**Busbar current transformer, 1000/5 A**

**Who needs it**
- Panel builders who meter feeders in 400 to 690 V switchboards. They need a transformer that fits the conductors they already use.

**Conductors it must fit**
- Flat or upright packs of 100 x 30, 80 x 50, 70 x 60, 60 x 70 and 50 x 80 mm, and cable of 85 mm diameter.
- Bars are off the board during fitting.
- It holds itself on the conductor against a 150 N pull along it. The fitter carries only a screwdriver.
- It also takes our existing plug-in feet: pockets 13.5 x 2 mm at the mouth and 8 mm deep, at 121 mm centres and 3.8 mm above the base.

**Electrical**
- IEC 61869-2: class 0.5, 15 VA, security factor 5, 50 Hz.
- 0.72 kV, tested at 3 kV for one minute.
- 1200 A continuous; 60 kA for one second.

**Meter connection**
- Two poles, each for copper wire of 1.5 to 6 mm², tightened to 1.2 N m.
- The meter can be removed safely with the feeder live.
- A 12 mm test finger reaches no live metal. Access to the connections needs no tools and can be sealed with wire.

**Size and mass**
- At most 155 mm wide, 190 mm high and 60 mm along the bar, measured over everything that projects or opens.
- At most 1.0 kg.

**Environment**
- Indoors, in closed boards. Plastics rated V-0.

**Business**
- 30,000 a year.
- Factory cost at most 16 euros.
- We are a coil winder with a moulding shop. The budget covers one large mould, and final assembly is two people at a bench.

## Design

**What the brief turns into**

- Burden: 15 VA / (5 A)² = 0.6 ohm, so the secondary must deliver 3 V plus its own drop.
- Continuous load: 1200 A gives about 6 A in the secondary.
- Grip: with friction of 0.2 on both sides of the bar, 150 N needs 150 / 0.4 = 375 N of clamping.
- Labour: 30,000 a year is about 136 a day. Two people have between six and seven minutes of labour for each.

**1. A closed ring round the longest diagonal**

A core that opens would fit round a bolted bar. But two joints with only 0.02 mm of air each, at 0.65 T, need about 21 ampere-turns peak, or 15 rms. That is 1.5% of 1000, more than class 0.5 allows in ratio and phase together. The bars are off during fitting, so the ring stays uncut.

The window leaves 1 mm over each bar size. Its longest diagonal, from 101 x 31, is 105.7 mm. A plain round window would need the same ring and would let the bar slide sideways. I use a stepped window, whose step walls hold each bar, combined with an 86 mm circle for the cable.

**2. Steel enough for accuracy, little enough to protect the meter**

The core is grain-oriented strip, 0.27 mm thick, wound 6.2 mm deep and 22 mm wide on a 116.8 mm bore. At 96% fill that is 131 mm² of steel. With 3.75 V induced, B = 3.75 / (4.44 x 50 x 199 x 0.000131) = 0.65 T. Five times the current would need 3.2 T. The steel saturates near 2 T, so the secondary current falls behind well before that.

Turned the other way, 22 mm deep and 6.2 mm wide, the finished coil would be 165 mm across and break the width limit. At 0.65 T I expect ordinary transformer strip to do, so the cost aim rules out dearer alloys unless the accuracy test fails.

**3. One layer of copper over a sharp-edged core**

I wind 199 turns instead of 200. This raises the output by 0.5% and offsets the current that magnetises the core. Wire of 1.4 mm fits in one layer: the turns lie 1.8 mm apart in the bore. About 13.2 m of it has 0.15 ohm.

A polypropylene collar on each end face has edges of 1.2 mm radius. Under 0.3 mm of film wrap, the wire bends on 1.5 mm instead of on the strip's edge. Varnish and tape hold the turns against fault forces.

**4. One mould for the whole case**

Filling the case with resin would fix the coil. The free room is over 200 cm³, so it adds some 300 g to a product of 860 g and breaks the 1.0 kg limit. I choose a dry case with foam pads.

Two like polycarbonate shells meet at mid-depth, one turned half round. Each has a lip on one side and a rebate on the other, so one mould makes both. An ultrasonic weld closes them without screws. The joint in the window's tunnel is lapped 1.5 mm deep, which lengthens the path from bar to winding. Walls are 2 mm. The case is 140 x 155 x 37 mm.

The coil ends 1.9 mm from each floor. Four pads, 3 mm thick when free, are squeezed into that gap. Four ribs in each shell stand 0.6 mm inside the coil's bore to catch it in a knock.

**5. Pressing on bars of many heights**

A slotted M5 x 45 set screw on each face presses the bar on to its steps. A screw on one face only would let the case rock. At 0.5 N m each gives about 0.5 / (0.2 x 0.005) = 500 N.

Each face has three seats at 10 mm centres, because a pack of upright bars may have a gap in the middle. Moulded-in threaded inserts would take six per transformer. T-slots need only two loose nuts, which serves the cost aim. Four gussets carry the nut's thrust into the face, and the wall behind is 1.2 mm thicker.

The 100 x 30 pack lies lowest, 28.5 mm under the resting screw. The full thread starts to leave its nut at about 29 mm. A glass-filled polyamide cap puts 3.5 mm of plastic under the screw's tip, and the bare steel starts 10 mm above the bar.

**6. Terminals under covers that open by hand**

- Each pole is a tinned brass bridge with two M4 screws. One takes the meter wire. The other takes a shorting link, fitted with the bar dead, wherever the transformer stays unwired, since an open secondary gives dangerous voltage peaks.
- For removing the meter, a touch-safe shorting terminal block that takes a wire seal is to come in each transformer's box; it isn't in the model yet. It is wired in at the meter, away from the bars. With the bridges alone the fitter would have to bring a link and fit it beside a live bar, where a slip or a forgotten link can kill.
- A grooved plate is captive on each screw. Five turns lift it 3.1 mm and leave a way 3.7 mm high.
- Wire ports are 10 x 5 mm with funnels. The plates end about 4 mm behind the ports' throats, and the bridges lie below their sills.
- Each cover swings about 223° and rests on the sill of its hinge bay, pointing outward and down, clear of the screwdriver. A loose lid would get lost.
- A snap tongue with a 0.5 mm hook holds the cover shut. Sealing wire passes through an eye in the cover and an opening in the face.

**Making**

- Shells: injection moulded along the window's axis, with draft of 0.5 to 1° on the main walls. The screw seats are undercut about 0.23 mm a side and are meant to strip off the cavity, which saves slides. But that is about 10% of the 4.7 mm mouth, much for polycarbonate: ease the undercut or add slides before the mould is cut.
- Covers: injection moulded, parted through the pivots; one slide frees the snap's bead.
- Caps: injection moulded round an unscrewing core.
- Collars: injection moulded, parted at the flat face.
- Core: wound, end welded, then annealed to relieve winding stress.
- Wrap, winding and tape: shuttle machines, which need a free bore and round edges.
- Bridges: pierced, tapped and blanked in one die, then tinned.
- Pressure plates: blanked and formed from 1 mm strip, zinc plated, then staked on their screws.
- Pads: cut on a steel-rule die from adhesive foam.
- Bought: set screws, thin M5 nuts, M4 screws with captive spring washers, stranded leads, and shorting terminal blocks.

**Assembly**

1. Lay the collars on the core; wrap, wind, varnish and tape it; check the ratio.
2. Stake the plates on the terminal screws. Solder the leads to the coil and bridges on the bench, away from the case, then run the screws in.
3. Stick two pads in the rear shell; lay in the coil and bridges.
4. Add the other pads, close the front shell and weld.
5. Click each cover in upright and fold it down.
6. Slide in the nuts. Fix the caps on the set screws with thread locker and run these up from below.
7. Test insulation and accuracy.
8. Pack the transformer with its shorting block and instructions.

**Check against the brief**

- Conductors: met; at least 1 mm over each size. The clamps reach every listed pack and the cable. One flat 0.8 x 4 mm screwdriver turns clamps and terminals.
- 150 N pull: 0.4 x 1000 N = 400 N when new; to be tested with the screws run far down, where they bend most, and after ageing. Each nut bears on about 21 mm², or 24 MPa, and polycarbonate creeps at that stress. The clamps need retightening in service, beside bars that may be live, so the instructions set it for shutdowns only, with the bars dead. Before release the ageing test must show that the grip lasts from one to the next.
- Feet: met; four pockets, 13.5 x 2 mm and 8 mm deep, at 121 mm centres and 3.8 mm above the base.
- Class 0.5 and security factor: to be tested.
- 3 kV: to be tested, above all at the corners of the widest step, where the coil is only 1.2 mm behind the tunnel's wall, but also at the top and bottom of the tunnel, where the lip changes sides and leaves a 0.4 mm gap.
- 1200 A: 3.9 A/mm² and about 5.4 W in cold copper; temperature rise to be tested in a closed board.
- 60 kA: to be tested.
- Wires and 1.2 N m: to be tested with stranded 6 mm².
- Meter removal: open until the shorting block is chosen. With it closed first, at 6 A even 0.01 ohm across it leaves only 6 x 0.01 = 0.06 V on the meter's wires. Forgetting to close it can still kill. The instructions make this the first step, but the block itself must short before it frees the wires.
- Test finger: to be tested.
- Opening and sealing: both provided for. I estimate 8 N at the fingernail. The sharp corner at the tongue's root raises its strain, so snap life is to be tested.
- Width: met, 140 mm of 155, also with the covers swinging.
- Height: met, 172.5 mm of 190 at the top of a cover's swing; the raised screws reach 169.5 mm.
- Length along the bar: met, 54.4 mm of 60 over the nuts' corners.
- Mass: met, 860 g, which leaves 140 g for the loose shorting block.
- V-0: specified for all moulded plastics, but each grade's rating must be checked at its thinnest wall, down to 0.9 mm at the shells' lips; films, foam and the shorting block to be confirmed.
- Cost: not costed, and the shorting block has yet to fit in; both must be priced before release. One shell mould, ordinary core strip, two nuts for six seats and a welded case serve it.
- Tooling and labour: the shells take one large mould, but the collars, 129 mm across, need one nearly as wide. It must be priced, and the buyer asked whether the budget bears it; bench time to be tested.

Trade-offs I accept: a single flat 100 x 10 bar lies out of the screws' reach and needs about 20 mm of packing, or the feet. A screw long enough for it would rise to at least 188.5 mm, almost to the height limit. With no bar under it, a screw runs out of its nut after 32 mm. The welded case can't be repaired.

design.py (build123d, millimetres) builds the pieces and their assembly, and ends with product, the parts list, where each made piece names the folder of its shop programs. Its other words: bodies: what moves as one, the first standing still; joins: how the copies of a body hold; joints: a tree, each at 0 in the pose drawn; after: joints that move first; holds_by: the pair that keeps a setting, or hand, or load; stops: copies that meet at the end of a range; followers: pushed along until they touch; order: each copy with the way it comes from, and how far; show: about six seconds of the product at work; stands: false if it is held, hung or bolted down; set: formed after fitting; comes_out: pulls right out; along: threaded on before the wire is fixed; pushed: stays until it is moved on; in_place: wound, tied or threaded where it sits; limbs: a latch, tab or flap that bends as part of its piece; yearly: how many are made in a year; spec: the ratings, loads, sizes and flows of such a product; turn: leaves its place by turning; tools: tool points with their payload; harnesses: wires and cables with their ends, holds and runs, cut to length.

FILE: design.py
"""Window-type current transformer: 1000/5 A, 15 VA, class 0.5, 0.72 kV."""
from math import acos, atan2, cos, degrees, hypot, radians, sin, sqrt, tan

from build123d import *


# Case: two like shells that meet at y = 0
WIDTH, HEIGHT, DEPTH, HEAD_W = 140, 155, 37, 104
SHOULDER_Z, SHOULDER_ANGLE = 111.5, 45
NECK_Z = SHOULDER_Z + (WIDTH - HEAD_W) / 2 / tan(radians(SHOULDER_ANGLE))
CORNER_R, EDGE_R = 2.5, 2
DRAFT, SMALL_DRAFT = 1, 0.5
WALL, FLOOR_R, LAP_W, LAP_H, LAP_PLAY = 2, 0.6, 1, 1.5, 0.1
DIRECTOR_W, DIRECTOR_H, DIRECTOR_FLANK = 0.5, 0.3, 35  # the ridge that starts the weld
PILOTS, PILOT_D, PILOT_L = [(45, 132), (63, 22)], 3, 5  # pins that line the shells up before the lips meet
FACE_Y = DEPTH / 2
FLOOR_Y = FACE_Y - WALL
JOINT, FACE, FLOOR = Plane.XZ, Plane.XZ.offset(FACE_Y), Plane.XZ.offset(FLOOR_Y)

# CT window, 1 over bars of 100 x 30 to 50 x 80
AXIS_Z, WINDOW_D, BAR_H = 74, 86, 30
WINDOW_STEPS = [(101, 31), (81, 51), (71, 61), (61, 71), (51, 81)]
STEP_R, WINDOW_EDGE_R = 1.2, 0.8

# Relief: grooves, and sunk panels between bands, all running round on to the sides
OCTAGON_AF, GROOVE_W, GROOVE_DEEP = 107, 3, 0.3
BANDS, BAND_PITCH, PANEL_DEEP, RELIEF_Y = 5, 18.4, 0.1, 10

# Base: pockets for plug-in feet, and two pips on each edge
FOOT_PITCH, FOOT_Z, FOOT_W, FOOT_H = 121, 3.8, 13.5, 2
FOOT_DEEP = 8
PIP_PITCH, PIP_W, PIP_H, PIP_Z = 90, 2, 1.2, 1.2

# Clamp bracket: three T-slots between four gussets
OVER_BRACKETS, BRACKET_W, BRACKET_Z, BRACKET_H = 53, 32, 131, 8
BRACKET_OUT = (OVER_BRACKETS - DEPTH) / 2
GUSSET_T, GUSSET_H, BRACKET_R = 2.5, 7.5, 0.6
SLOT_PITCH, SLOT_R, NUT_Z, NUT_SLOT_H = 10, 0.4, 134.7, 3
SLOT_W, NUT_SLOT_W, SCREW_SEAT_D = 4.7, 8.2, 5.2
BACKING_W, BACKING_T = 48, 1.2  # the wall is thicker behind the bracket

# Bar clamp: DIN 551 M5 x 45 in an ISO 4035 nut. It reaches full packs and bars of 60 to 80 on edge;
# for a single flat bar the fitter adds packing, or stands the case on its feet
CLAMP_D, CLAMP_PITCH, CLAMP_L, CLAMP_Y, CLAMP_CHAMFER = 5, 0.8, 45, 22.6, 0.5
DRIVE_W, DRIVE_DEEP = 0.8, 1.5
NUT_AF, NUT_H, NUT_CHAMFER = 8, 2.5, 30
CAP_D, CAP_L, CAP_Z, CAP_R = 7.8, 10, 117, 0.3
CAP_FLOOR = 3.5  # over it a moulded M5 thread holds the cap on and shares the thrust
CLAMP_NEWTONS = 500  # 0.5 N m on a screwdriver
CLAMP_UP = BRACKET_Z - CAP_Z - CAP_L  # the cap meets the bracket
CLAMP_DOWN = CAP_Z - AXIS_Z + WINDOW_STEPS[0][1] / 2 - BAR_H  # it meets a 100 x 30 pack
CLAMP_OFF = 33  # the screw leaves its nut

# Head, right end; the left is its mirror image
TERMINAL_X, PORT_Z, PORT_W, PORT_H, PORT_R, FUNNEL = 39.5, 146.5, 10, 5, 1, 2
SEAL_X, SEAL_Z, SEAL_W, SEAL_H = 33, 152, 2, 2.5
FLUTE_X, FLUTE_Z, FLUTE_R, FLUTE_FLARE, FLUTE_EDGE_R, WEB_T, WEB_HOLE_D = 49, 141.3, 1.9, 15, 0.4, 2, 2.6
CHEEK_Y, LEDGE_X, LEDGE_Z = 14.7, 29.4, 153.6
RECESS_Z = LEDGE_Z - CHEEK_Y * tan(radians(SMALL_DRAFT))
NAIL_X, NAIL_Y = 27.5, 7
HINGE_BAY_X, HINGE_BAY_Z, HINGE_BAY_R = 46.1, 145, 4.5
PIVOT_X, PIVOT_Z, PIVOT_L, PIVOT_MOUTH = 48.8, 152.2, 2, 3.2
PIVOT_D, PIVOT_FLATS, PIVOT_THROAT, PLAY = 3.2, 2.4, 2.2, 0.2
SEAT_W, RAIL_GAP, SHELF_Z, PARTITION_Z = 11, 8, 150.6, 149
CREST_X, CATCH_Z, CATCH_R, CATCH_RAMP, POCKET_X, POCKET_Z = 30.6, 145.6, 0.6, 40, 32, 143
CATCH_X = CREST_X - CATCH_R + CATCH_R / cos(radians(CATCH_RAMP))  # where the ramps would meet

# Cover
COVER_X0, COVER_X1, COVER_T, COVER_CHAMFER = 29.9, 51.2, 1.7, 0.5
COVER_Y, COVER_TOP = CHEEK_Y - PLAY, LEDGE_Z + COVER_T
HEEL_X, HEEL_Z = 49.9, 150
SILL = (HEAD_W / 2 - PIVOT_X, HINGE_BAY_Z - PIVOT_Z)  # swung right over, its top lies on the hinge bay's sill
COVER_OPEN = round(degrees(atan2(*SILL) + acos((COVER_TOP - PIVOT_Z) / hypot(*SILL))), 1)
EYE_W, EYE_Y = 2.3, 11.3
SKIRT_T, SKIRT_Z = 1.2, 149.8
TONGUE_X, TONGUE_T, TONGUE_W, HOOK = 31, 1.2, 8, 0.5
BEAD_R = TONGUE_X - CREST_X + HOOK
BEAD_Z = CATCH_Z - (BEAD_R - (TONGUE_X - CATCH_X) * cos(radians(CATCH_RAMP))) / sin(radians(CATCH_RAMP))

# Terminals: DIN 6900-2 M4 x 10 with a captive plate, for a wire of 1.5 to 6 mm2 on each side of the screw
BRIDGE_Z, PLATE_END = 143.8, 12.5  # under the port's sill and back from its throat, beyond a test finger
PLATE_W, PLATE_T, PLATE_H = 10.4, 1, 1.6  # formed from strip, so its top dips over the keel
BRIDGE_L, BRIDGE_W, BRIDGE_T, BRIDGE_R, SOLDER_HOLE_D = 2 * (CHEEK_Y - PLAY), 12.5, 2.5, 1.5, 2.5
BRIDGE_PLAY = 0.35  # at the grooves' mouths; their draft leaves 0.1 at the ends
PLATE_L, PLATE_HOLE_D, PLATE_BEND_R, PLATE_SLOPE, PLATE_FOOT = 10, 4.2, 0.4, 45, 0.4
LUG_GAP, DENT_PITCH, DENT_W, DENT_L, DENT_DEEP = 3.6, 5.4, 0.7, 2, 0.3  # staked under the head
TERMINAL_Y = PLATE_END - PLATE_L / 2
SCREW_D, SCREW_PITCH, SCREW_L, SCREW_HEAD_D, SCREW_HEAD_H, NECK_D, NECK_L = 4, 0.7, 10, 8, 3.1, 3.4, 1.9
WASHER_D, WASHER_BORE, WASHER_T = 9, 3.6, 0.5
BACKED_OFF = 0.04  # with no wire under them the screws are run in, but not tightened
WASHER_Z = BRIDGE_Z + PLATE_H + BACKED_OFF
TERMINAL_LIFT, TERMINAL_OFF = 3.5, 8.4  # open for the wire; off the thread

# Coil: 1.3 cm2 of steel at 0.65 T with the rated burden; copper at 3.2 A/mm2
PRIMARY_AMPS, SECONDARY_AMPS, HZ = 1000, 5, 50
TURNS = PRIMARY_AMPS // SECONDARY_AMPS - 1  # one turn less offsets the current that excites the core
CORE_R, CORE_BUILD, CORE_W, STRIP_T = 61.5, 6.2, 22, 0.27
COLLAR_T, COLLAR_R = 1.4, 1.2  # over the strip's edges: the wire bends round more than its own diameter
WRAP_T, WIRE_D, WINDING_T, TAPE_T = 0.3, 1.4, 1.7, 0.2
WINDING_GAP, TAPE_GAP, LEAD_X = 6, 16, 5
LEAD_D, LEAD_L, TIE_AT, TIE_ANGLE = 2.1, 40, 19, 20  # each is taped down on the coil
WRAP_GAP = 0.6
COIL_SKIN = WRAP_T + WINDING_T + TAPE_T
RIB_ANGLES, RIB_T, RIB_H, COIL_PLAY = (70, 110, 250, 290), 1.2, 9, 0.6
PAD_W, PAD_L, PAD_T, PAD_R, PAD_ANGLES = 10, 25, 3, 2, (45, 225)  # drawn free, squeezed by a third


def span(x0, z0, x1, z1, mode=Mode.ADD):
    """A rectangle between two corners, in the open sketch."""
    with Locations(((x0 + x1) / 2, (z0 + z1) / 2)):
        Rectangle(abs(x1 - x0), abs(z1 - z0), mode=mode)


def drafted(sketch, plane, depth, angle):
    """Prisms on a plane that narrow away from it (widen, at a negative angle)."""
    prisms = []
    for region in sketch.faces():
        with BuildPart() as prism:
            extrude(plane * region, depth, dir=plane.z_dir)
            sides = [f for f in faces() if abs(f.normal_at().dot(plane.z_dir)) < 0.5]
            draft(sides, plane, angle if depth > 0 else -angle)
        prisms.append(prism.part)
    return prisms


def outline(inset=0):
    """Body, sloping shoulders and terminal head."""
    with BuildSketch() as sketch:
        half = [(WIDTH / 2, 0), (WIDTH / 2, SHOULDER_Z), (HEAD_W / 2, NECK_Z), (HEAD_W / 2, HEIGHT)]
        Polygon(*half, *[(-x, z) for x, z in reversed(half)], align=None)
        fillet(vertices(), CORNER_R)
        if inset:
            offset(amount=-inset)
    return sketch.sketch


def window(outset=0):
    """The stepped window, or its outline grown by an outset."""
    with BuildSketch() as sketch, Locations((0, AXIS_Z)):
        Circle(WINDOW_D / 2 + outset)
        for w, h in WINDOW_STEPS:
            if outset:
                RectangleRounded(w + 2 * outset, h + 2 * outset, outset)
            else:
                Rectangle(w, h)
        if not outset:
            fillet([v for v in vertices() if hypot(v.X, v.Y - AXIS_Z) < WINDOW_D / 2 + STEP_R], STEP_R)
    return sketch.sketch


def case_block(inset=0):
    """Half the case as a solid, or what lies an inset under its skin."""
    with BuildPart() as block:
        add(drafted(outline(inset), JOINT, FACE_Y - inset, DRAFT))
        fillet(faces().sort_by(Axis.Y)[0].edges(), EDGE_R - inset)
    return block.part


def relief(pattern, deep):
    """The skin that a sunk pattern takes off the face and round its edges."""
    with BuildPart() as skin:
        with BuildSketch(JOINT.offset(RELIEF_Y)):
            add(pattern)
        extrude(amount=FACE_Y)
        add(case_block(deep), mode=Mode.SUBTRACT)
    return skin.part


def flutes():
    """The flared groove in each end of the head."""
    apex = FLUTE_X - FLUTE_R / sin(radians(FLUTE_FLARE))
    end = HEAD_W / 2 + WALL
    half = (end - apex) * tan(radians(FLUTE_FLARE))
    with BuildSketch() as sketch:
        Polygon((apex, FLUTE_Z), (end, FLUTE_Z - half), (end, FLUTE_Z + half), align=None)
        fillet(vertices().sort_by(Axis.X)[0], FLUTE_R)
        mirror(about=Plane.YZ)
    return sketch.sketch


def wells():
    """Hinge bay, cover recess, terminal well, the grooves for the bridge and the snap's pocket."""
    ramp, roof = tan(radians(CATCH_RAMP)), LEDGE_Z - WALL
    with BuildSketch() as pocket:  # its inner wall is the catch, ramped both ways
        Polygon((NAIL_X, roof), (NAIL_X, CATCH_Z + (CATCH_X - NAIL_X) / ramp), (CATCH_X, CATCH_Z),
                (CATCH_X - (CATCH_Z - POCKET_Z) * ramp, POCKET_Z), (POCKET_X, POCKET_Z), (POCKET_X, SHELF_Z - WALL),
                (LEDGE_X, roof), align=None)
        fillet(vertices().sort_by_distance((CATCH_X, CATCH_Z))[0], CATCH_R)
    with BuildSketch() as sketch:
        span(HINGE_BAY_X, HINGE_BAY_Z, HEAD_W / 2 + WALL, HEIGHT + WALL)
        fillet(vertices().sort_by_distance((0, 0))[0], HINGE_BAY_R)
        span(LEDGE_X, RECESS_Z, PIVOT_X, HEIGHT + WALL)
        span(TERMINAL_X - SEAT_W / 2, BRIDGE_Z, TERMINAL_X + SEAT_W / 2, HEIGHT)
        span(POCKET_X, SHELF_Z, TERMINAL_X, HEIGHT)  # the sealing wire runs on this shelf
        span(TERMINAL_X, PARTITION_Z, PIVOT_X, HEIGHT)
        add(pocket.sketch)
        with Locations((TERMINAL_X, BRIDGE_Z - BRIDGE_T / 2)):
            Rectangle(BRIDGE_W + BRIDGE_PLAY, BRIDGE_T + BRIDGE_PLAY)
        mirror(about=Plane.YZ)
    return sketch.sketch


def lap(side, play, reach):
    """The inner half of both rims, on one side: a lip on the right, its rebate on the left."""
    with BuildSketch() as tunnel:
        add(window(reach))
        add(window(WALL - LAP_W + play), mode=Mode.SUBTRACT)
    with BuildSketch() as sketch:
        add(outline(WALL - LAP_W + play))
        add(outline(reach), mode=Mode.SUBTRACT)
        add(tunnel.sketch)
        span(side * 2 * play, 0, side * WIDTH, HEIGHT, Mode.INTERSECT)
        span(side * (NAIL_X - 2 * WALL - play), BRACKET_Z + WALL - play, side * WIDTH, HEIGHT, Mode.SUBTRACT)
    return sketch.sketch


def shell_hollows():
    """All of a shell's rooms that open towards the other shell."""
    with BuildSketch() as coil_room:
        add(outline(WALL + 2 * FLOOR_R))
        offset(amount=2 * FLOOR_R)
    with BuildSketch() as nail_notches:
        Polygon((NAIL_X, HEIGHT + WALL), (NAIL_X, SHELF_Z), (SEAL_X, CATCH_Z), (SEAL_X, HEIGHT + WALL), align=None)
        span(TONGUE_X, POCKET_Z, TERMINAL_X, HEIGHT)  # room for the tongue to bend
        mirror(about=Plane.YZ)
    with BuildSketch() as head_walls:
        add([wells(), nail_notches.sketch, flutes()])
        offset(amount=WALL)
    with BuildSketch() as terminal_rooms:
        add(wells())
        with Locations((-TERMINAL_X, BRIDGE_Z), (TERMINAL_X, BRIDGE_Z)):
            Rectangle(RAIL_GAP, BRIDGE_T + 2 * WALL, align=(Align.CENTER, Align.MAX))
    with BuildSketch() as pivot_seats:  # keyholes: the upright cover's flats click through the throats
        with Locations((PIVOT_X, PIVOT_Z)):
            seat_r, rise = (PIVOT_D + PLAY) / 2, HEIGHT - PIVOT_Z
            Circle(seat_r)
            half = [(PIVOT_THROAT / 2, 0), (PIVOT_THROAT / 2, seat_r), (PIVOT_MOUTH / 2, rise)]
            Polygon(*half, *[(-x, z) for x, z in reversed(half)], align=None)
        mirror(about=Plane.YZ)
    with BuildSketch() as sockets, Locations([(-x, z) for x, z in PILOTS]):
        Circle(PILOT_D / 2 + LAP_PLAY)
    with BuildSketch() as pilot_bosses:
        with Locations(PILOTS):
            Circle(PILOT_D / 2)
            span(0, -RIB_T / 2, 2 * PILOT_D, RIB_T / 2)
        mirror(about=Plane.YZ)
        with Locations([(-x, z) for x, z in PILOTS]):
            Circle(PILOT_D / 2 + LAP_PLAY + RIB_T)
    with BuildSketch() as ribs:  # they catch the coil in a knock
        for angle in RIB_ANGLES:
            with Locations(Location((0, AXIS_Z), angle)):
                span(WINDOW_D / 2, -RIB_T / 2, CORE_R - CORE_BUILD / 2 - COIL_SKIN - COIL_PLAY, RIB_T / 2)
    with BuildSketch() as foot_boxes:
        span((FOOT_PITCH - FOOT_W) / 2 - WALL, 0, WIDTH / 2, FOOT_Z + FOOT_H / 2 + WALL)
        mirror(about=Plane.YZ)
    with BuildPart() as hollows:
        add(drafted(coil_room.sketch, JOINT, FLOOR_Y, DRAFT))
        add(drafted(window(WALL), JOINT, FLOOR_Y, -DRAFT), mode=Mode.SUBTRACT)
        fillet(faces().sort_by(Axis.Y)[0].edges(), FLOOR_R)
        add(drafted(head_walls.sketch, JOINT, FLOOR_Y, -SMALL_DRAFT), mode=Mode.SUBTRACT)
        add(drafted(ribs.sketch, FLOOR, -RIB_H, SMALL_DRAFT), mode=Mode.SUBTRACT)
        add(drafted(foot_boxes.sketch, FLOOR, -FOOT_DEEP, DRAFT), mode=Mode.SUBTRACT)
        add(drafted(pilot_bosses.sketch, JOINT, FLOOR_Y, -SMALL_DRAFT), mode=Mode.SUBTRACT)
        add(drafted(sockets.sketch, JOINT, FLOOR_Y, SMALL_DRAFT))
        with BuildSketch(FLOOR):
            span(-BACKING_W / 2, AXIS_Z, BACKING_W / 2, HEIGHT + WALL)
        extrude(amount=-BACKING_T, taper=60, mode=Mode.SUBTRACT)
        add(drafted(terminal_rooms.sketch, JOINT, CHEEK_Y, SMALL_DRAFT))
        add(drafted(nail_notches.sketch, JOINT, NAIL_Y, SMALL_DRAFT))
        extrude(JOINT.offset(CHEEK_Y) * pivot_seats.sketch, PIVOT_L, dir=JOINT.z_dir)
        extrude(JOINT * lap(-1, 0, WALL + LAP_W), LAP_H, dir=JOINT.z_dir)
    return hollows.part


def bracket():
    """Takes the clamp nut's thrust into the face."""
    top, front = BRACKET_Z + BRACKET_H, OVER_BRACKETS / 2
    with BuildSketch() as comb:
        span(0, BRACKET_Z, BRACKET_W / 2, top)
        with Locations((SLOT_PITCH / 2, top), ((BRACKET_W - GUSSET_T) / 2, top)):
            Rectangle(GUSSET_T, GUSSET_H, align=(Align.CENTER, Align.MIN))
        mirror(about=Plane.YZ)
        with Locations((0, NUT_Z)), GridLocations(SLOT_PITCH, 0, 3, 1):
            Rectangle(NUT_SLOT_W, NUT_SLOT_H, mode=Mode.SUBTRACT)
    with BuildPart() as part:
        add(drafted(comb.sketch, FACE, BRACKET_OUT, SMALL_DRAFT))
        with BuildSketch(Plane.YZ):
            Polygon((-front, top), (-FACE_Y, top + GUSSET_H), (-front, top + GUSSET_H), align=None)
        extrude(amount=BRACKET_W, both=True, mode=Mode.SUBTRACT)
        rim = [e for e in edges() if abs(e.center().X) > BRACKET_W / 2 - PLAY or e.center().Z < BRACKET_Z + PLAY]
        fillet([e for e in rim if e.center().Y < -FACE_Y - PLAY], BRACKET_R)
        with BuildSketch(Plane.XY.offset(BRACKET_Z)):
            with Locations((0, -CLAMP_Y)), GridLocations(SLOT_PITCH, 0, 3, 1):
                Circle(SCREW_SEAT_D / 2)
                mouth = SLOT_W + 2 * BRACKET_OUT * tan(radians(DRAFT))
                Trapezoid(mouth, BRACKET_OUT, 90 - DRAFT, align=(Align.CENTER, Align.MAX))
            span(-BRACKET_W, -front, BRACKET_W, -front - BRACKET_OUT)
            fillet(vertices().group_by(Axis.Y)[1], SLOT_R)  # rounded mouths
        extrude(amount=BRACKET_H, mode=Mode.SUBTRACT)
    return part.part


def octagon(apothem, mode=Mode.ADD):
    RegularPolygon(apothem, 8, major_radius=False, rotation=22.5, mode=mode)


def make_case_shell():
    inner, outer = OCTAGON_AF / 2, OCTAGON_AF / 2 + GROOVE_W
    with BuildSketch() as grooves, Locations((0, AXIS_Z)):
        octagon(outer)
        with GridLocations(0, inner + outer, 1, 2):
            Rectangle(2 * WIDTH, GROOVE_W)
        octagon(inner, Mode.SUBTRACT)
    with BuildSketch() as panels, Locations((0, AXIS_Z)):
        Rectangle(2 * WIDTH, OCTAGON_AF)
        octagon(outer, Mode.SUBTRACT)
        with GridLocations(0, BAND_PITCH, 1, BANDS):
            Rectangle(2 * WIDTH, GROOVE_W, mode=Mode.SUBTRACT)
    with BuildSketch() as openings:
        with Locations((TERMINAL_X, PORT_Z)):
            RectangleRounded(PORT_W, PORT_H, PORT_R)
        with Locations((SEAL_X, SEAL_Z)):
            Rectangle(SEAL_W, SEAL_H)
        mirror(about=Plane.YZ)
    with BuildPart() as shell:
        add(case_block())
        add(drafted(window(), JOINT, FACE_Y, -DRAFT), mode=Mode.SUBTRACT)
        fillet(faces().sort_by(Axis.Y)[0].inner_wires()[0].edges(), WINDOW_EDGE_R)
        add(relief(grooves.sketch, GROOVE_DEEP), mode=Mode.SUBTRACT)
        add(relief(panels.sketch, PANEL_DEEP), mode=Mode.SUBTRACT)
        add(shell_hollows(), mode=Mode.SUBTRACT)
        # The lip and its energy director, drawn into the rebate that it melts into
        extrude(JOINT * lap(1, LAP_PLAY, WALL), LAP_H, dir=-JOINT.z_dir)
        land = (LAP_W - LAP_PLAY - DIRECTOR_W) / 2
        add(drafted(lap(1, LAP_PLAY + land, WALL - land), JOINT.offset(-LAP_H), -DIRECTOR_H, DIRECTOR_FLANK))
        with BuildSketch(JOINT), Locations(PILOTS):
            Circle(PILOT_D / 2)
        extrude(amount=-PILOT_L, taper=SMALL_DRAFT)
        chamfer(edges().group_by(Axis.Y)[-1], PILOT_D / 4)
        # Wire ports with their funnels, and openings for the sealing wire
        add(drafted(openings.sketch, FACE, CHEEK_Y - FACE_Y, DRAFT), mode=Mode.SUBTRACT)
        with BuildSketch(FACE), Locations((-TERMINAL_X, PORT_Z), (TERMINAL_X, PORT_Z)):
            RectangleRounded(PORT_W + 2 * FUNNEL, PORT_H + 2 * FUNNEL, PORT_R + FUNNEL)
        extrude(amount=-FUNNEL - PLAY, taper=45, mode=Mode.SUBTRACT)
        # Flutes, which leave a pierced web
        add(drafted(flutes(), JOINT.offset(WEB_T), FACE_Y, -SMALL_DRAFT), mode=Mode.SUBTRACT)
        fillet([e for e in edges(Select.NEW) if e.center().Y < -WEB_T - PLAY], FLUTE_EDGE_R)
        with BuildSketch(JOINT), Locations((-FLUTE_X, FLUTE_Z), (FLUTE_X, FLUTE_Z)):
            Circle(WEB_HOLE_D / 2)
        extrude(amount=WEB_T, mode=Mode.SUBTRACT)
        # Foot pockets and pips
        with BuildSketch(FACE), Locations((0, FOOT_Z)), GridLocations(FOOT_PITCH, 0, 2, 1):
            Rectangle(FOOT_W, FOOT_H)
        extrude(amount=-FOOT_DEEP, taper=DRAFT, mode=Mode.SUBTRACT)
        with BuildSketch(FACE), Locations((0, PIP_Z)), GridLocations(PIP_PITCH, 0, 2, 1):
            Rectangle(PIP_W, PIP_H)
        extrude(amount=-EDGE_R)
        # The bracket, and a notch behind each slot for the nut's corner
        with BuildSketch(Plane.XY.offset(NUT_Z)), Locations((0, -CLAMP_Y)), GridLocations(SLOT_PITCH, 0, 3, 1):
            RegularPolygon(NUT_SLOT_W / 2, 6, major_radius=False, rotation=90)
        extrude(amount=NUT_SLOT_H / 2, both=True, mode=Mode.SUBTRACT)
        add(bracket())
    return shell.part


def make_cover():
    with BuildPart() as cover:
        with BuildSketch(Plane.XZ):
            Polygon((COVER_X0, COVER_TOP), (COVER_X0, LEDGE_Z), (PIVOT_X, LEDGE_Z), (PIVOT_X + PLAY, HEEL_Z),
                    (HEEL_X, HEEL_Z), (COVER_X1, PIVOT_Z), (COVER_X1, COVER_TOP), align=None)
        extrude(amount=COVER_Y, both=True)
        with Locations((SEAL_X, -EYE_Y, LEDGE_Z), (SEAL_X, EYE_Y, LEDGE_Z)):
            Box(EYE_W, EYE_W, 2 * COVER_T, mode=Mode.SUBTRACT)
        chamfer(faces().sort_by(Axis.Z)[-1].edges(), COVER_CHAMFER)
        # Pivots with two flats
        with BuildSketch(Plane.XZ.offset(COVER_Y), Plane.XZ.offset(-COVER_Y)), Locations((PIVOT_X, PIVOT_Z)):
            Circle(PIVOT_D / 2)
            Rectangle(PIVOT_D, PIVOT_FLATS, mode=Mode.INTERSECT)
        extrude(amount=PIVOT_L, both=True)
        with BuildSketch(Plane.XZ.offset(COVER_Y - PIVOT_L), Plane.XZ.offset(-COVER_Y)):
            span(PIVOT_X - PIVOT_D / 2, PIVOT_Z, HEEL_X, LEDGE_Z)
        extrude(amount=PIVOT_L)
        # A skirt round each eye walls the sealing wire off from the terminal
        skirt_x, skirt_y = TERMINAL_X - SEAT_W / 2 + 2 * PLAY + SKIRT_T / 2, EYE_Y - EYE_W / 2 - SKIRT_T
        with BuildSketch(Plane.XZ.offset(skirt_y), Plane.XZ.offset(-COVER_Y)), Locations((skirt_x, (LEDGE_Z + SKIRT_Z) / 2)):
            Trapezoid(SKIRT_T, LEDGE_Z - SKIRT_Z, 90 - SMALL_DRAFT, rotation=180)
        extrude(amount=COVER_Y - skirt_y)
        with BuildSketch(Plane.XZ.offset(skirt_y), Plane.XZ.offset(-skirt_y - SKIRT_T)):
            span(POCKET_X + 2 * PLAY, SHELF_Z + 2 * PLAY, skirt_x, LEDGE_Z)
        extrude(amount=SKIRT_T)
        # Snap tongue, whose bead hooks under the catch's crest
        with BuildSketch(Plane.XY.offset(LEDGE_Z)):
            span(TONGUE_X, -TONGUE_W / 2, TONGUE_X + TONGUE_T, TONGUE_W / 2)
        extrude(amount=BEAD_Z - BEAD_R - LEDGE_Z, taper=SMALL_DRAFT)
        with BuildSketch(Plane.XZ), Locations((TONGUE_X, BEAD_Z)):
            Circle(BEAD_R)
        extrude(amount=TONGUE_W / 2 - BEAD_R, both=True)
    return cover.part


def make_bridge():
    with BuildPart() as bridge:
        with BuildSketch():
            RectangleRounded(BRIDGE_W, BRIDGE_L, BRIDGE_R)
        extrude(amount=-BRIDGE_T)
        with GridLocations(0, 2 * TERMINAL_Y, 1, 2):
            Hole(SCREW_D / 2)
        Hole(SOLDER_HOLE_D / 2)
    return bridge.part


def plate_section():
    """Two wire grooves, flat under the screw's head: a keel in the middle, and a sloping lip at each edge."""
    slope, mid_r = radians(PLATE_SLOPE), PLATE_BEND_R + PLATE_T / 2
    top, edge = PLATE_H - PLATE_T / 2, PLATE_W / 2 - PLATE_FOOT + PLATE_T / 2 / sin(slope)
    keel = PLATE_T / 2 + mid_r - mid_r / cos(slope)
    knee, crown = (top - keel) / tan(slope), edge - top / tan(slope)
    with BuildSketch() as section:
        with BuildLine():
            FilletPolyline((-edge, 0), (-crown, top), (-knee, top), (0, keel), (knee, top), (crown, top), (edge, 0),
                           radius=mid_r)
            offset(amount=PLATE_T / 2)
        make_face()
        span(-PLATE_W / 2, 0, PLATE_W / 2, 2 * PLATE_H, Mode.INTERSECT)
    return section.sketch


def plate_blank():
    """The pressure plate as it goes over the screw's thread."""
    with BuildPart() as plate:
        with BuildSketch(Plane.XZ):
            add(plate_section())
        extrude(amount=PLATE_L / 2, both=True)
        Hole(PLATE_HOLE_D / 2)
    return plate.part


def make_pressure_plate():
    """Two lugs are staked in round the screw's neck, so that the plate rises with it."""
    with BuildPart() as plate:
        add(plate_blank())
        with BuildSketch(Plane.XY.offset(PLATE_H)):
            Circle(PLATE_HOLE_D / 2)
            Rectangle(LUG_GAP, PLATE_L, mode=Mode.SUBTRACT)
        extrude(amount=-PLATE_T)
        with BuildSketch(Plane.XY.offset(PLATE_H)), GridLocations(DENT_PITCH, 0, 2, 1):
            Rectangle(DENT_W, DENT_L)
        extrude(amount=-DENT_DEEP, mode=Mode.SUBTRACT)
    return plate.part


def make_terminal_screw():
    with BuildPart() as screw:
        Cylinder(SCREW_HEAD_D / 2, SCREW_HEAD_H, align=(Align.CENTER, Align.CENTER, Align.MIN))
        fillet(edges().sort_by(Axis.Z)[-1], SCREW_HEAD_H / 2)
        Cylinder(NECK_D / 2, NECK_L, align=(Align.CENTER, Align.CENTER, Align.MAX))
        with Locations((0, 0, -NECK_L)):
            Cylinder(SCREW_D / 2, SCREW_L - NECK_L, align=(Align.CENTER, Align.CENTER, Align.MAX))
        with BuildSketch(Plane.XY.offset(SCREW_HEAD_H)):
            Rectangle(SCREW_D, SCREW_D / 4)
            Rectangle(SCREW_D / 4, SCREW_D)
        extrude(amount=-SCREW_D / 2, mode=Mode.SUBTRACT)
    return screw.part


def make_spring_washer():
    with BuildPart() as washer:
        Cylinder(WASHER_D / 2, WASHER_T, align=(Align.CENTER, Align.CENTER, Align.MIN))
        Hole(WASHER_BORE / 2)
    return washer.part


def make_clamp_screw():
    with BuildPart() as screw:
        Cylinder(CLAMP_D / 2, CLAMP_L, align=(Align.CENTER, Align.CENTER, Align.MIN))
        chamfer(edges().filter_by(GeomType.CIRCLE), CLAMP_CHAMFER)
        with Locations((0, 0, CLAMP_L)):
            Box(CLAMP_D, DRIVE_W, 2 * DRIVE_DEEP, mode=Mode.SUBTRACT)
    return screw.part


def make_clamp_nut():
    with BuildPart() as nut:
        with BuildSketch():
            RegularPolygon(NUT_AF / 2, 6, major_radius=False)
        extrude(amount=NUT_H)
        with BuildSketch(Plane.XZ):
            apex = NUT_AF / 2 + NUT_H / 2 / tan(radians(NUT_CHAMFER))
            Polygon((CLAMP_D / 2, 0), (NUT_AF / 2, 0), (apex, NUT_H / 2), (NUT_AF / 2, NUT_H), (CLAMP_D / 2, NUT_H), align=None)
        revolve(axis=Axis.Z, mode=Mode.INTERSECT)
    return nut.part


def make_tip_cap():
    with BuildPart() as cap:
        Cone(CAP_D / 2 - CAP_L * tan(radians(SMALL_DRAFT)), CAP_D / 2, CAP_L, align=(Align.CENTER, Align.CENTER, Align.MIN))
        fillet(edges().sort_by(Axis.Z)[0], CAP_R)
        with Locations((0, 0, CAP_L)):
            Hole(CLAMP_D / 2, CAP_L - CAP_FLOOR)
    return cap.part


def make_core():
    with BuildPart() as core:
        Cylinder(CORE_R + CORE_BUILD / 2, CORE_W)
        Hole(CORE_R - CORE_BUILD / 2)
    return core.part


def make_core_collar():
    with BuildPart() as collar:
        Cylinder(CORE_R + CORE_BUILD / 2, COLLAR_T, align=(Align.CENTER, Align.CENTER, Align.MIN))
        Hole(CORE_R - CORE_BUILD / 2)
        fillet(edges().group_by(Axis.Z)[-1], COLLAR_R)
    return collar.part


def coil_layer(under, thickness, gap):
    """A layer wound through the ring on those under it; open on the outside where its ends meet."""
    with BuildPart() as layer:
        with BuildSketch(Plane.XZ), Locations((CORE_R, 0)):
            for skin, mode in ((under + thickness, Mode.ADD), (under, Mode.SUBTRACT)):
                RectangleRounded(CORE_BUILD + 2 * skin, CORE_W + 2 * (COLLAR_T + skin), COLLAR_R + skin, mode=mode)
        revolve(axis=Axis.Z)
        with Locations((0, CORE_R + CORE_BUILD / 2)):
            Box(gap, CORE_BUILD, CORE_W - 2 * WIRE_D, mode=Mode.SUBTRACT)
    return layer.part


def make_core_wrap():
    return coil_layer(0, WRAP_T, WRAP_GAP)


def make_winding():
    return coil_layer(WRAP_T, WINDING_T, WINDING_GAP)


def make_coil_tape():
    return coil_layer(WRAP_T + WINDING_T, TAPE_T, TAPE_GAP)


def make_coil_pad():
    with BuildPart() as pad:
        with BuildSketch():
            RectangleRounded(PAD_W, PAD_L, PAD_R)
        extrude(amount=PAD_T)
    return pad.part


SIDES = [Rot(0, 0, 0), Rot(0, 0, 180)]  # front or right, then rear or left
COIL = Location((0, 0, AXIS_Z), (90, 0, 0))
TERMINALS = [(x, y) for x in (TERMINAL_X, -TERMINAL_X) for y in (-TERMINAL_Y, TERMINAL_Y)]

if __name__ == "__main__":
    shell, cover, bridge, pad = make_case_shell(), make_cover(), make_bridge(), make_coil_pad()
    plate, washer, screw = make_pressure_plate(), make_spring_washer(), make_terminal_screw()
    clamp_screw, nut, cap, collar = make_clamp_screw(), make_clamp_nut(), make_tip_cap(), make_core_collar()
    assembly = Compound(children=[
        *[side * shell for side in SIDES],  # Case shell
        *[side * cover for side in SIDES],  # Cover
        COIL * make_core(),  # Core-1
        *[side * COIL * Pos(0, 0, CORE_W / 2) * collar for side in SIDES],  # Core collar
        COIL * make_core_wrap(),  # Core wrap-1
        COIL * make_winding(),  # Winding-1
        COIL * make_coil_tape(),  # Coil tape-1
        *[side * COIL * Rot(0, 0, a) * Pos(CORE_R, 0, FLOOR_Y - PAD_T) * pad for side in SIDES for a in PAD_ANGLES],  # Coil pad
        *[side * Pos(TERMINAL_X, 0, BRIDGE_Z) * bridge for side in SIDES],  # Terminal bridge
        *[Pos(x, y, BRIDGE_Z) * plate for x, y in TERMINALS],  # Pressure plate
        *[Pos(x, y, WASHER_Z) * washer for x, y in TERMINALS],  # Spring washer
        *[Pos(x, y, WASHER_Z + WASHER_T) * screw for x, y in TERMINALS],  # Terminal screw
        *[side * Pos(0, -CLAMP_Y, NUT_Z - NUT_H / 2) * Rot(0, 0, 90) * nut for side in SIDES],  # Clamp nut
        *[side * Pos(0, -CLAMP_Y, CAP_Z + CAP_FLOOR) * clamp_screw for side in SIDES],  # Clamp screw
        *[side * Pos(0, -CLAMP_Y, CAP_Z) * cap for side in SIDES],  # Tip cap
    ])

PAIR = [(1, 1), (2, -1)]  # a copy's number and its side
FOUR = range(1, 5)
CLAMP_RANGE = [-360 * CLAMP_UP / CLAMP_PITCH, 360 * CLAMP_OFF / CLAMP_PITCH]
CLAMP_TIGHT = 360 * CLAMP_DOWN / CLAMP_PITCH
TERMINAL_OPEN, TERMINAL_OUT = (round(360 * lift / SCREW_PITCH) for lift in (TERMINAL_LIFT, TERMINAL_OFF))
WINDING_R = CORE_R + CORE_BUILD / 2 + WRAP_T + WINDING_T
LEAD_Z = AXIS_Z + sqrt(WINDING_R ** 2 - LEAD_X ** 2)
TIE_X, TIE_UP = ((WINDING_R + TAPE_T + LEAD_D / 2) * way(radians(TIE_ANGLE)) for way in (sin, cos))
SCREW_AND_WASHER = "pan head screw with captive wave washer, DIN 6900-2 M4x10"


def thread(male, d, pitch, z0, z1, y=0):
    return {"male": male, "d": d, "pitch": pitch, "from": [0, y, z0], "to": [0, y, z1]}


product = {
    "name": "Low-voltage current transformer 1000/5 A",
    "yearly": 30000,
    "pieces": {
        "Case shell": {"folder": "case_shell", "material": "PC V0", "finish": "#a4a8ab plastic"},
        "Cover": {"folder": "cover", "material": "PC V0", "finish": "#fa7268 plastic"},
        "Core": {"folder": "core", "material": "grain-oriented electrical steel", "finish": "dark steel"},
        "Core collar": {"folder": "core_collar", "material": "PP V0", "finish": "white plastic"},
        "Core wrap": {"folder": "core_wrap", "material": "insulation winding", "finish": "#e6d9a8 plastic"},
        "Winding": {"folder": "winding", "material": "copper winding", "finish": "copper"},
        "Coil tape": {"folder": "coil_tape", "material": "insulation winding", "finish": "#e8c832 plastic"},
        "Coil pad": {"folder": "coil_pad", "material": "foam", "finish": "black foam"},
        "Terminal bridge": {"folder": "terminal_bridge", "material": "brass C260", "finish": "tin",
                            "threads": [thread(False, SCREW_D, SCREW_PITCH, 0, -BRIDGE_T, s * TERMINAL_Y) for _, s in PAIR]},
        "Pressure plate": {"folder": "pressure_plate", "material": "structural steel S355", "finish": "zinc steel", "set": True},
        "Spring washer": {"bought": SCREW_AND_WASHER, "finish": "zinc steel", "material": "spring steel"},
        "Terminal screw": {"bought": SCREW_AND_WASHER, "finish": "zinc steel", "material": "steel",
                           "threads": [thread(True, SCREW_D, SCREW_PITCH, -NECK_L, -SCREW_L)]},
        "Clamp nut": {"bought": "ISO4035 M5", "finish": "zinc steel"},
        "Clamp screw": {"bought": "slotted set screw, DIN 551 M5x45", "finish": "zinc steel", "material": "steel",
                        "threads": [thread(True, CLAMP_D, CLAMP_PITCH, 0, CLAMP_L)]},
        "Tip cap": {"folder": "tip_cap", "material": "PA6-GF30 V0", "finish": "#a4a8ab plastic",
                    "threads": [thread(False, CLAMP_D, CLAMP_PITCH, CAP_L, CAP_FLOOR)]},
    },
    "bodies": {
        "case": ["Case shell-1", "Case shell-2"],
        **{f"cover {n}": [f"Cover-{n}"] for n, _ in PAIR},
        **{f"clamp {n}": [f"Clamp screw-{n}", f"Tip cap-{n}"] for n, _ in PAIR},
        **{f"terminal {n}": [f"Terminal screw-{n}", f"Spring washer-{n}"] for n in FOUR},
        **{f"plate {n}": [f"Pressure plate-{n}"] for n in FOUR},
    },
    "joins": [
        ["Case shell-1", "Case shell-2", "weld"],  # ultrasonic
        ["Core wrap-1", "Core-1", "glue"],  # adhesive tape, which also shuts the collars in
        ["Winding-1", "Core wrap-1", "glue"],  # varnish
        ["Coil tape-1", "Winding-1", "glue"],  # adhesive tape
        *[[f"Coil pad-{n}", f"Case shell-{(n + 1) // 2}", "glue"] for n in FOUR],  # adhesive on both faces
        *[[f"Coil pad-{n}", "Coil tape-1", "glue"] for n in FOUR],
        *[[f"Tip cap-{n}", f"Clamp screw-{n}", "glue"] for n, _ in PAIR],  # screwed home on thread locker for plastics
    ],
    "joints": [
        # The snap holds a cover shut; past upright it falls to its stop
        *[{"name": f"cover {n}", "type": "hinge", "on": "case", "moves": f"cover {n}", "at": [s * PIVOT_X, 0, PIVOT_Z],
           "axis": [0, s, 0], "range": [0, COVER_OPEN], "holds_by": [f"snap {n}", "Case shell-1"]} for n, s in PAIR],
        *[{"name": f"clamp {n}", "type": "screw", "on": "case", "moves": f"clamp {n}", "at": [0, -s * CLAMP_Y, NUT_Z],
           "axis": [0, 0, -1], "pitch": CLAMP_PITCH, "range": CLAMP_RANGE, "comes_out": True} for n, s in PAIR],
        *[{"name": f"terminal {n}", "type": "screw", "on": "case", "moves": f"terminal {n}", "at": [x, y, BRIDGE_Z],
           "axis": [0, 0, 1], "pitch": SCREW_PITCH, "range": [0, TERMINAL_OUT], "comes_out": True,
           "after": {f"cover {(n + 1) // 2}": COVER_OPEN}} for n, (x, y) in zip(FOUR, TERMINALS)],
        # The end of the screw's thread lifts a plate by its lugs, and the washer pushes it down; the well keeps it from turning
        *[{"name": f"plate {n}", "type": "slide", "on": "case", "moves": f"plate {n}", "at": [x, y, BRIDGE_Z], "axis": [0, 0, 1],
           "range": [0, TERMINAL_OFF], "comes_out": True} for n, (x, y) in zip(FOUR, TERMINALS)],
    ],
    "limbs": [{"name": f"snap {n}", "of": f"Cover-{n}", "at": [s * (TONGUE_X + TONGUE_T / 2), 0, LEDGE_Z], "axis": [0, -s, 0],
               "box": [[COVER_X0, -TONGUE_W, POCKET_Z], [TERMINAL_X, TONGUE_W, LEDGE_Z - PLAY]], "range": [0, 8]} for n, s in PAIR],
    "followers": [
        *[{"joint": f"snap {n}", "between": [f"snap {n}", "Case shell-1"], "toward": -1} for n, _ in PAIR],
        *[{"joint": f"plate {n}", "between": [f"Pressure plate-{n}", f"Terminal screw-{n}", f"Spring washer-{n}"],
           "pushed": True} for n in FOUR],
    ],
    "stops": [
        *[{"joint": f"cover {n}", "at": at, "between": [f"Cover-{n}", "Case shell-1"]} for n, _ in PAIR for at in (0, COVER_OPEN)],
        *[{"joint": f"clamp {n}", "at": CLAMP_RANGE[0], "between": [f"Tip cap-{n}", f"Case shell-{n}"]} for n, _ in PAIR],
        *[{"joint": f"{joint} {n}", "at": 0, "between": [f"Pressure plate-{n}", f"Terminal bridge-{(n + 1) // 2}"]}
          for joint in ("terminal", "plate") for n in FOUR],
    ],
    # Stranded leads, soldered to the winding's stripped ends and into the bridges' middle holes
    "harnesses": [{"name": f"Lead {net}", "after": f"Terminal bridge-{n}",
                   "ends": {"coil": {"on": "Winding-1", "by": "lead", "at": [s * LEAD_X, 0, LEAD_Z], "out": [s, 0, 0.5]},
                            "bridge": {"on": f"Terminal bridge-{n}", "by": "solder",
                                       "at": [s * TERMINAL_X, 0, BRIDGE_Z - BRIDGE_T], "out": [0, 0, -1]}},
                   "holds": {"tie": {"by": "tape", "on": "Coil tape-1", "at": [s * TIE_X, 0, AXIS_Z + TIE_UP],
                                     "along": [s * TIE_UP, 0, -TIE_X]}},
                   "runs": [["coil", TIE_AT, "tie", LEAD_L - TIE_AT, "bridge"]],
                   "wires": [[net, "coil.1", "bridge.1", "1.5 mm2 PTFE white", SECONDARY_AMPS]]}
                  for (n, s), net in zip(PAIR, ("S2", "S1"))],
    "order": [
        {"put": ["Case shell-2"]},
        {"put": ["Coil pad-3", "Coil pad-4"], "from": [0, -1, 0], "travel": 30},
        *[{"group": f"screw {n}", "steps": [{"put": [f"Terminal screw-{n}", f"Spring washer-{n}"]},
                                            {"put": [f"Pressure plate-{n}"], "from": [0, 0, -1], "travel": 15}]} for n in FOUR],
        # The leads are soldered on the bench, before the bridges touch the case
        {"group": "coil", "steps": [{"put": ["Core-1"]},
                                    *[{"put": [f"Core collar-{n}"], "from": [0, -s, 0], "travel": 15} for n, s in PAIR],
                                    *[{"put": [copy], "in_place": "wound"} for copy in ("Core wrap-1", "Winding-1", "Coil tape-1")],
                                    {"put": ["Terminal bridge-1", "Terminal bridge-2"], "from": [0, 0, 1], "travel": 15},
                                    *[{"put": [f"@screw {n}"], "from": [0, 0, 1], "travel": 15} for n in FOUR]]},
        {"put": ["@coil"], "from": [0, -1, 0], "travel": 35},
        {"put": ["Coil pad-1", "Coil pad-2"], "from": [0, -1, 0], "travel": 30},  # squeezed only as the case shuts
        {"put": ["Case shell-1"], "from": [0, -1, 0], "travel": 30},
        *[{"put": [f"Cover-{n}"], "turn": {"at": [s * PIVOT_X, 0, PIVOT_Z], "axis": [0, s, 0], "angle": 90},
           "from": [0, 0, 1], "travel": 15} for n, s in PAIR],
        *[{"put": [f"Clamp nut-{n}"], "from": [0, -s, 0], "travel": 15} for n, s in PAIR],
        *[{"group": f"capped screw {n}", "steps": [{"put": [f"Tip cap-{n}"]},
                                                   {"put": [f"Clamp screw-{n}"], "from": [0, 0, 1], "travel": 15}]} for n, _ in PAIR],
        *[{"put": [f"@capped screw {n}"], "from": [0, 0, -1], "travel": 40} for n, _ in PAIR],  # screwed up through the nuts
    ],
    "show": [
        {"move": {"clamp 1": CLAMP_TIGHT, "clamp 2": CLAMP_TIGHT}, "seconds": 2},
        {"move": {"cover 1": 120, "cover 2": 120}, "seconds": 1},
        {"move": {"terminal 1": TERMINAL_OPEN, "terminal 3": TERMINAL_OPEN}, "seconds": 1},
        {"move": {"terminal 1": 0, "terminal 3": 0}, "seconds": 1},
        {"move": {"cover 1": 0, "cover 2": 0}, "seconds": 1},
    ],
    "stands": False,  # in service it is clamped on its busbar, or bolted down by accessory feet
    "spec": {"size": [WIDTH, round(2 * CLAMP_Y + NUT_AF / cos(radians(30)), 1), CAP_Z + CAP_FLOOR + CLAMP_L], "grams": 860,
             "volts": 720, "amps": PRIMARY_AMPS, "hz": HZ, "ka": 60, "watts_lost": 4.5, "cooling": "AN", "ip": 20,
             "mates": [["Case shell-1", "CT window 100"]],
             # Both clamps are slackened, and the dead bar is unbolted
             "swap": {"pull": [0, -1, 0], "grip": "Case shell-1", "release": "clamp 1", "live": False, "tools": True},
             "loads": [*[{"on": f"Tip cap-{n}", "newtons": CLAMP_NEWTONS, "way": [0, 0, 1], "at": [0, -s * CLAMP_Y, CAP_Z]} for n, s in PAIR],
                       {"joint": "terminal 1", "newton_metres": 1.2}]},
}
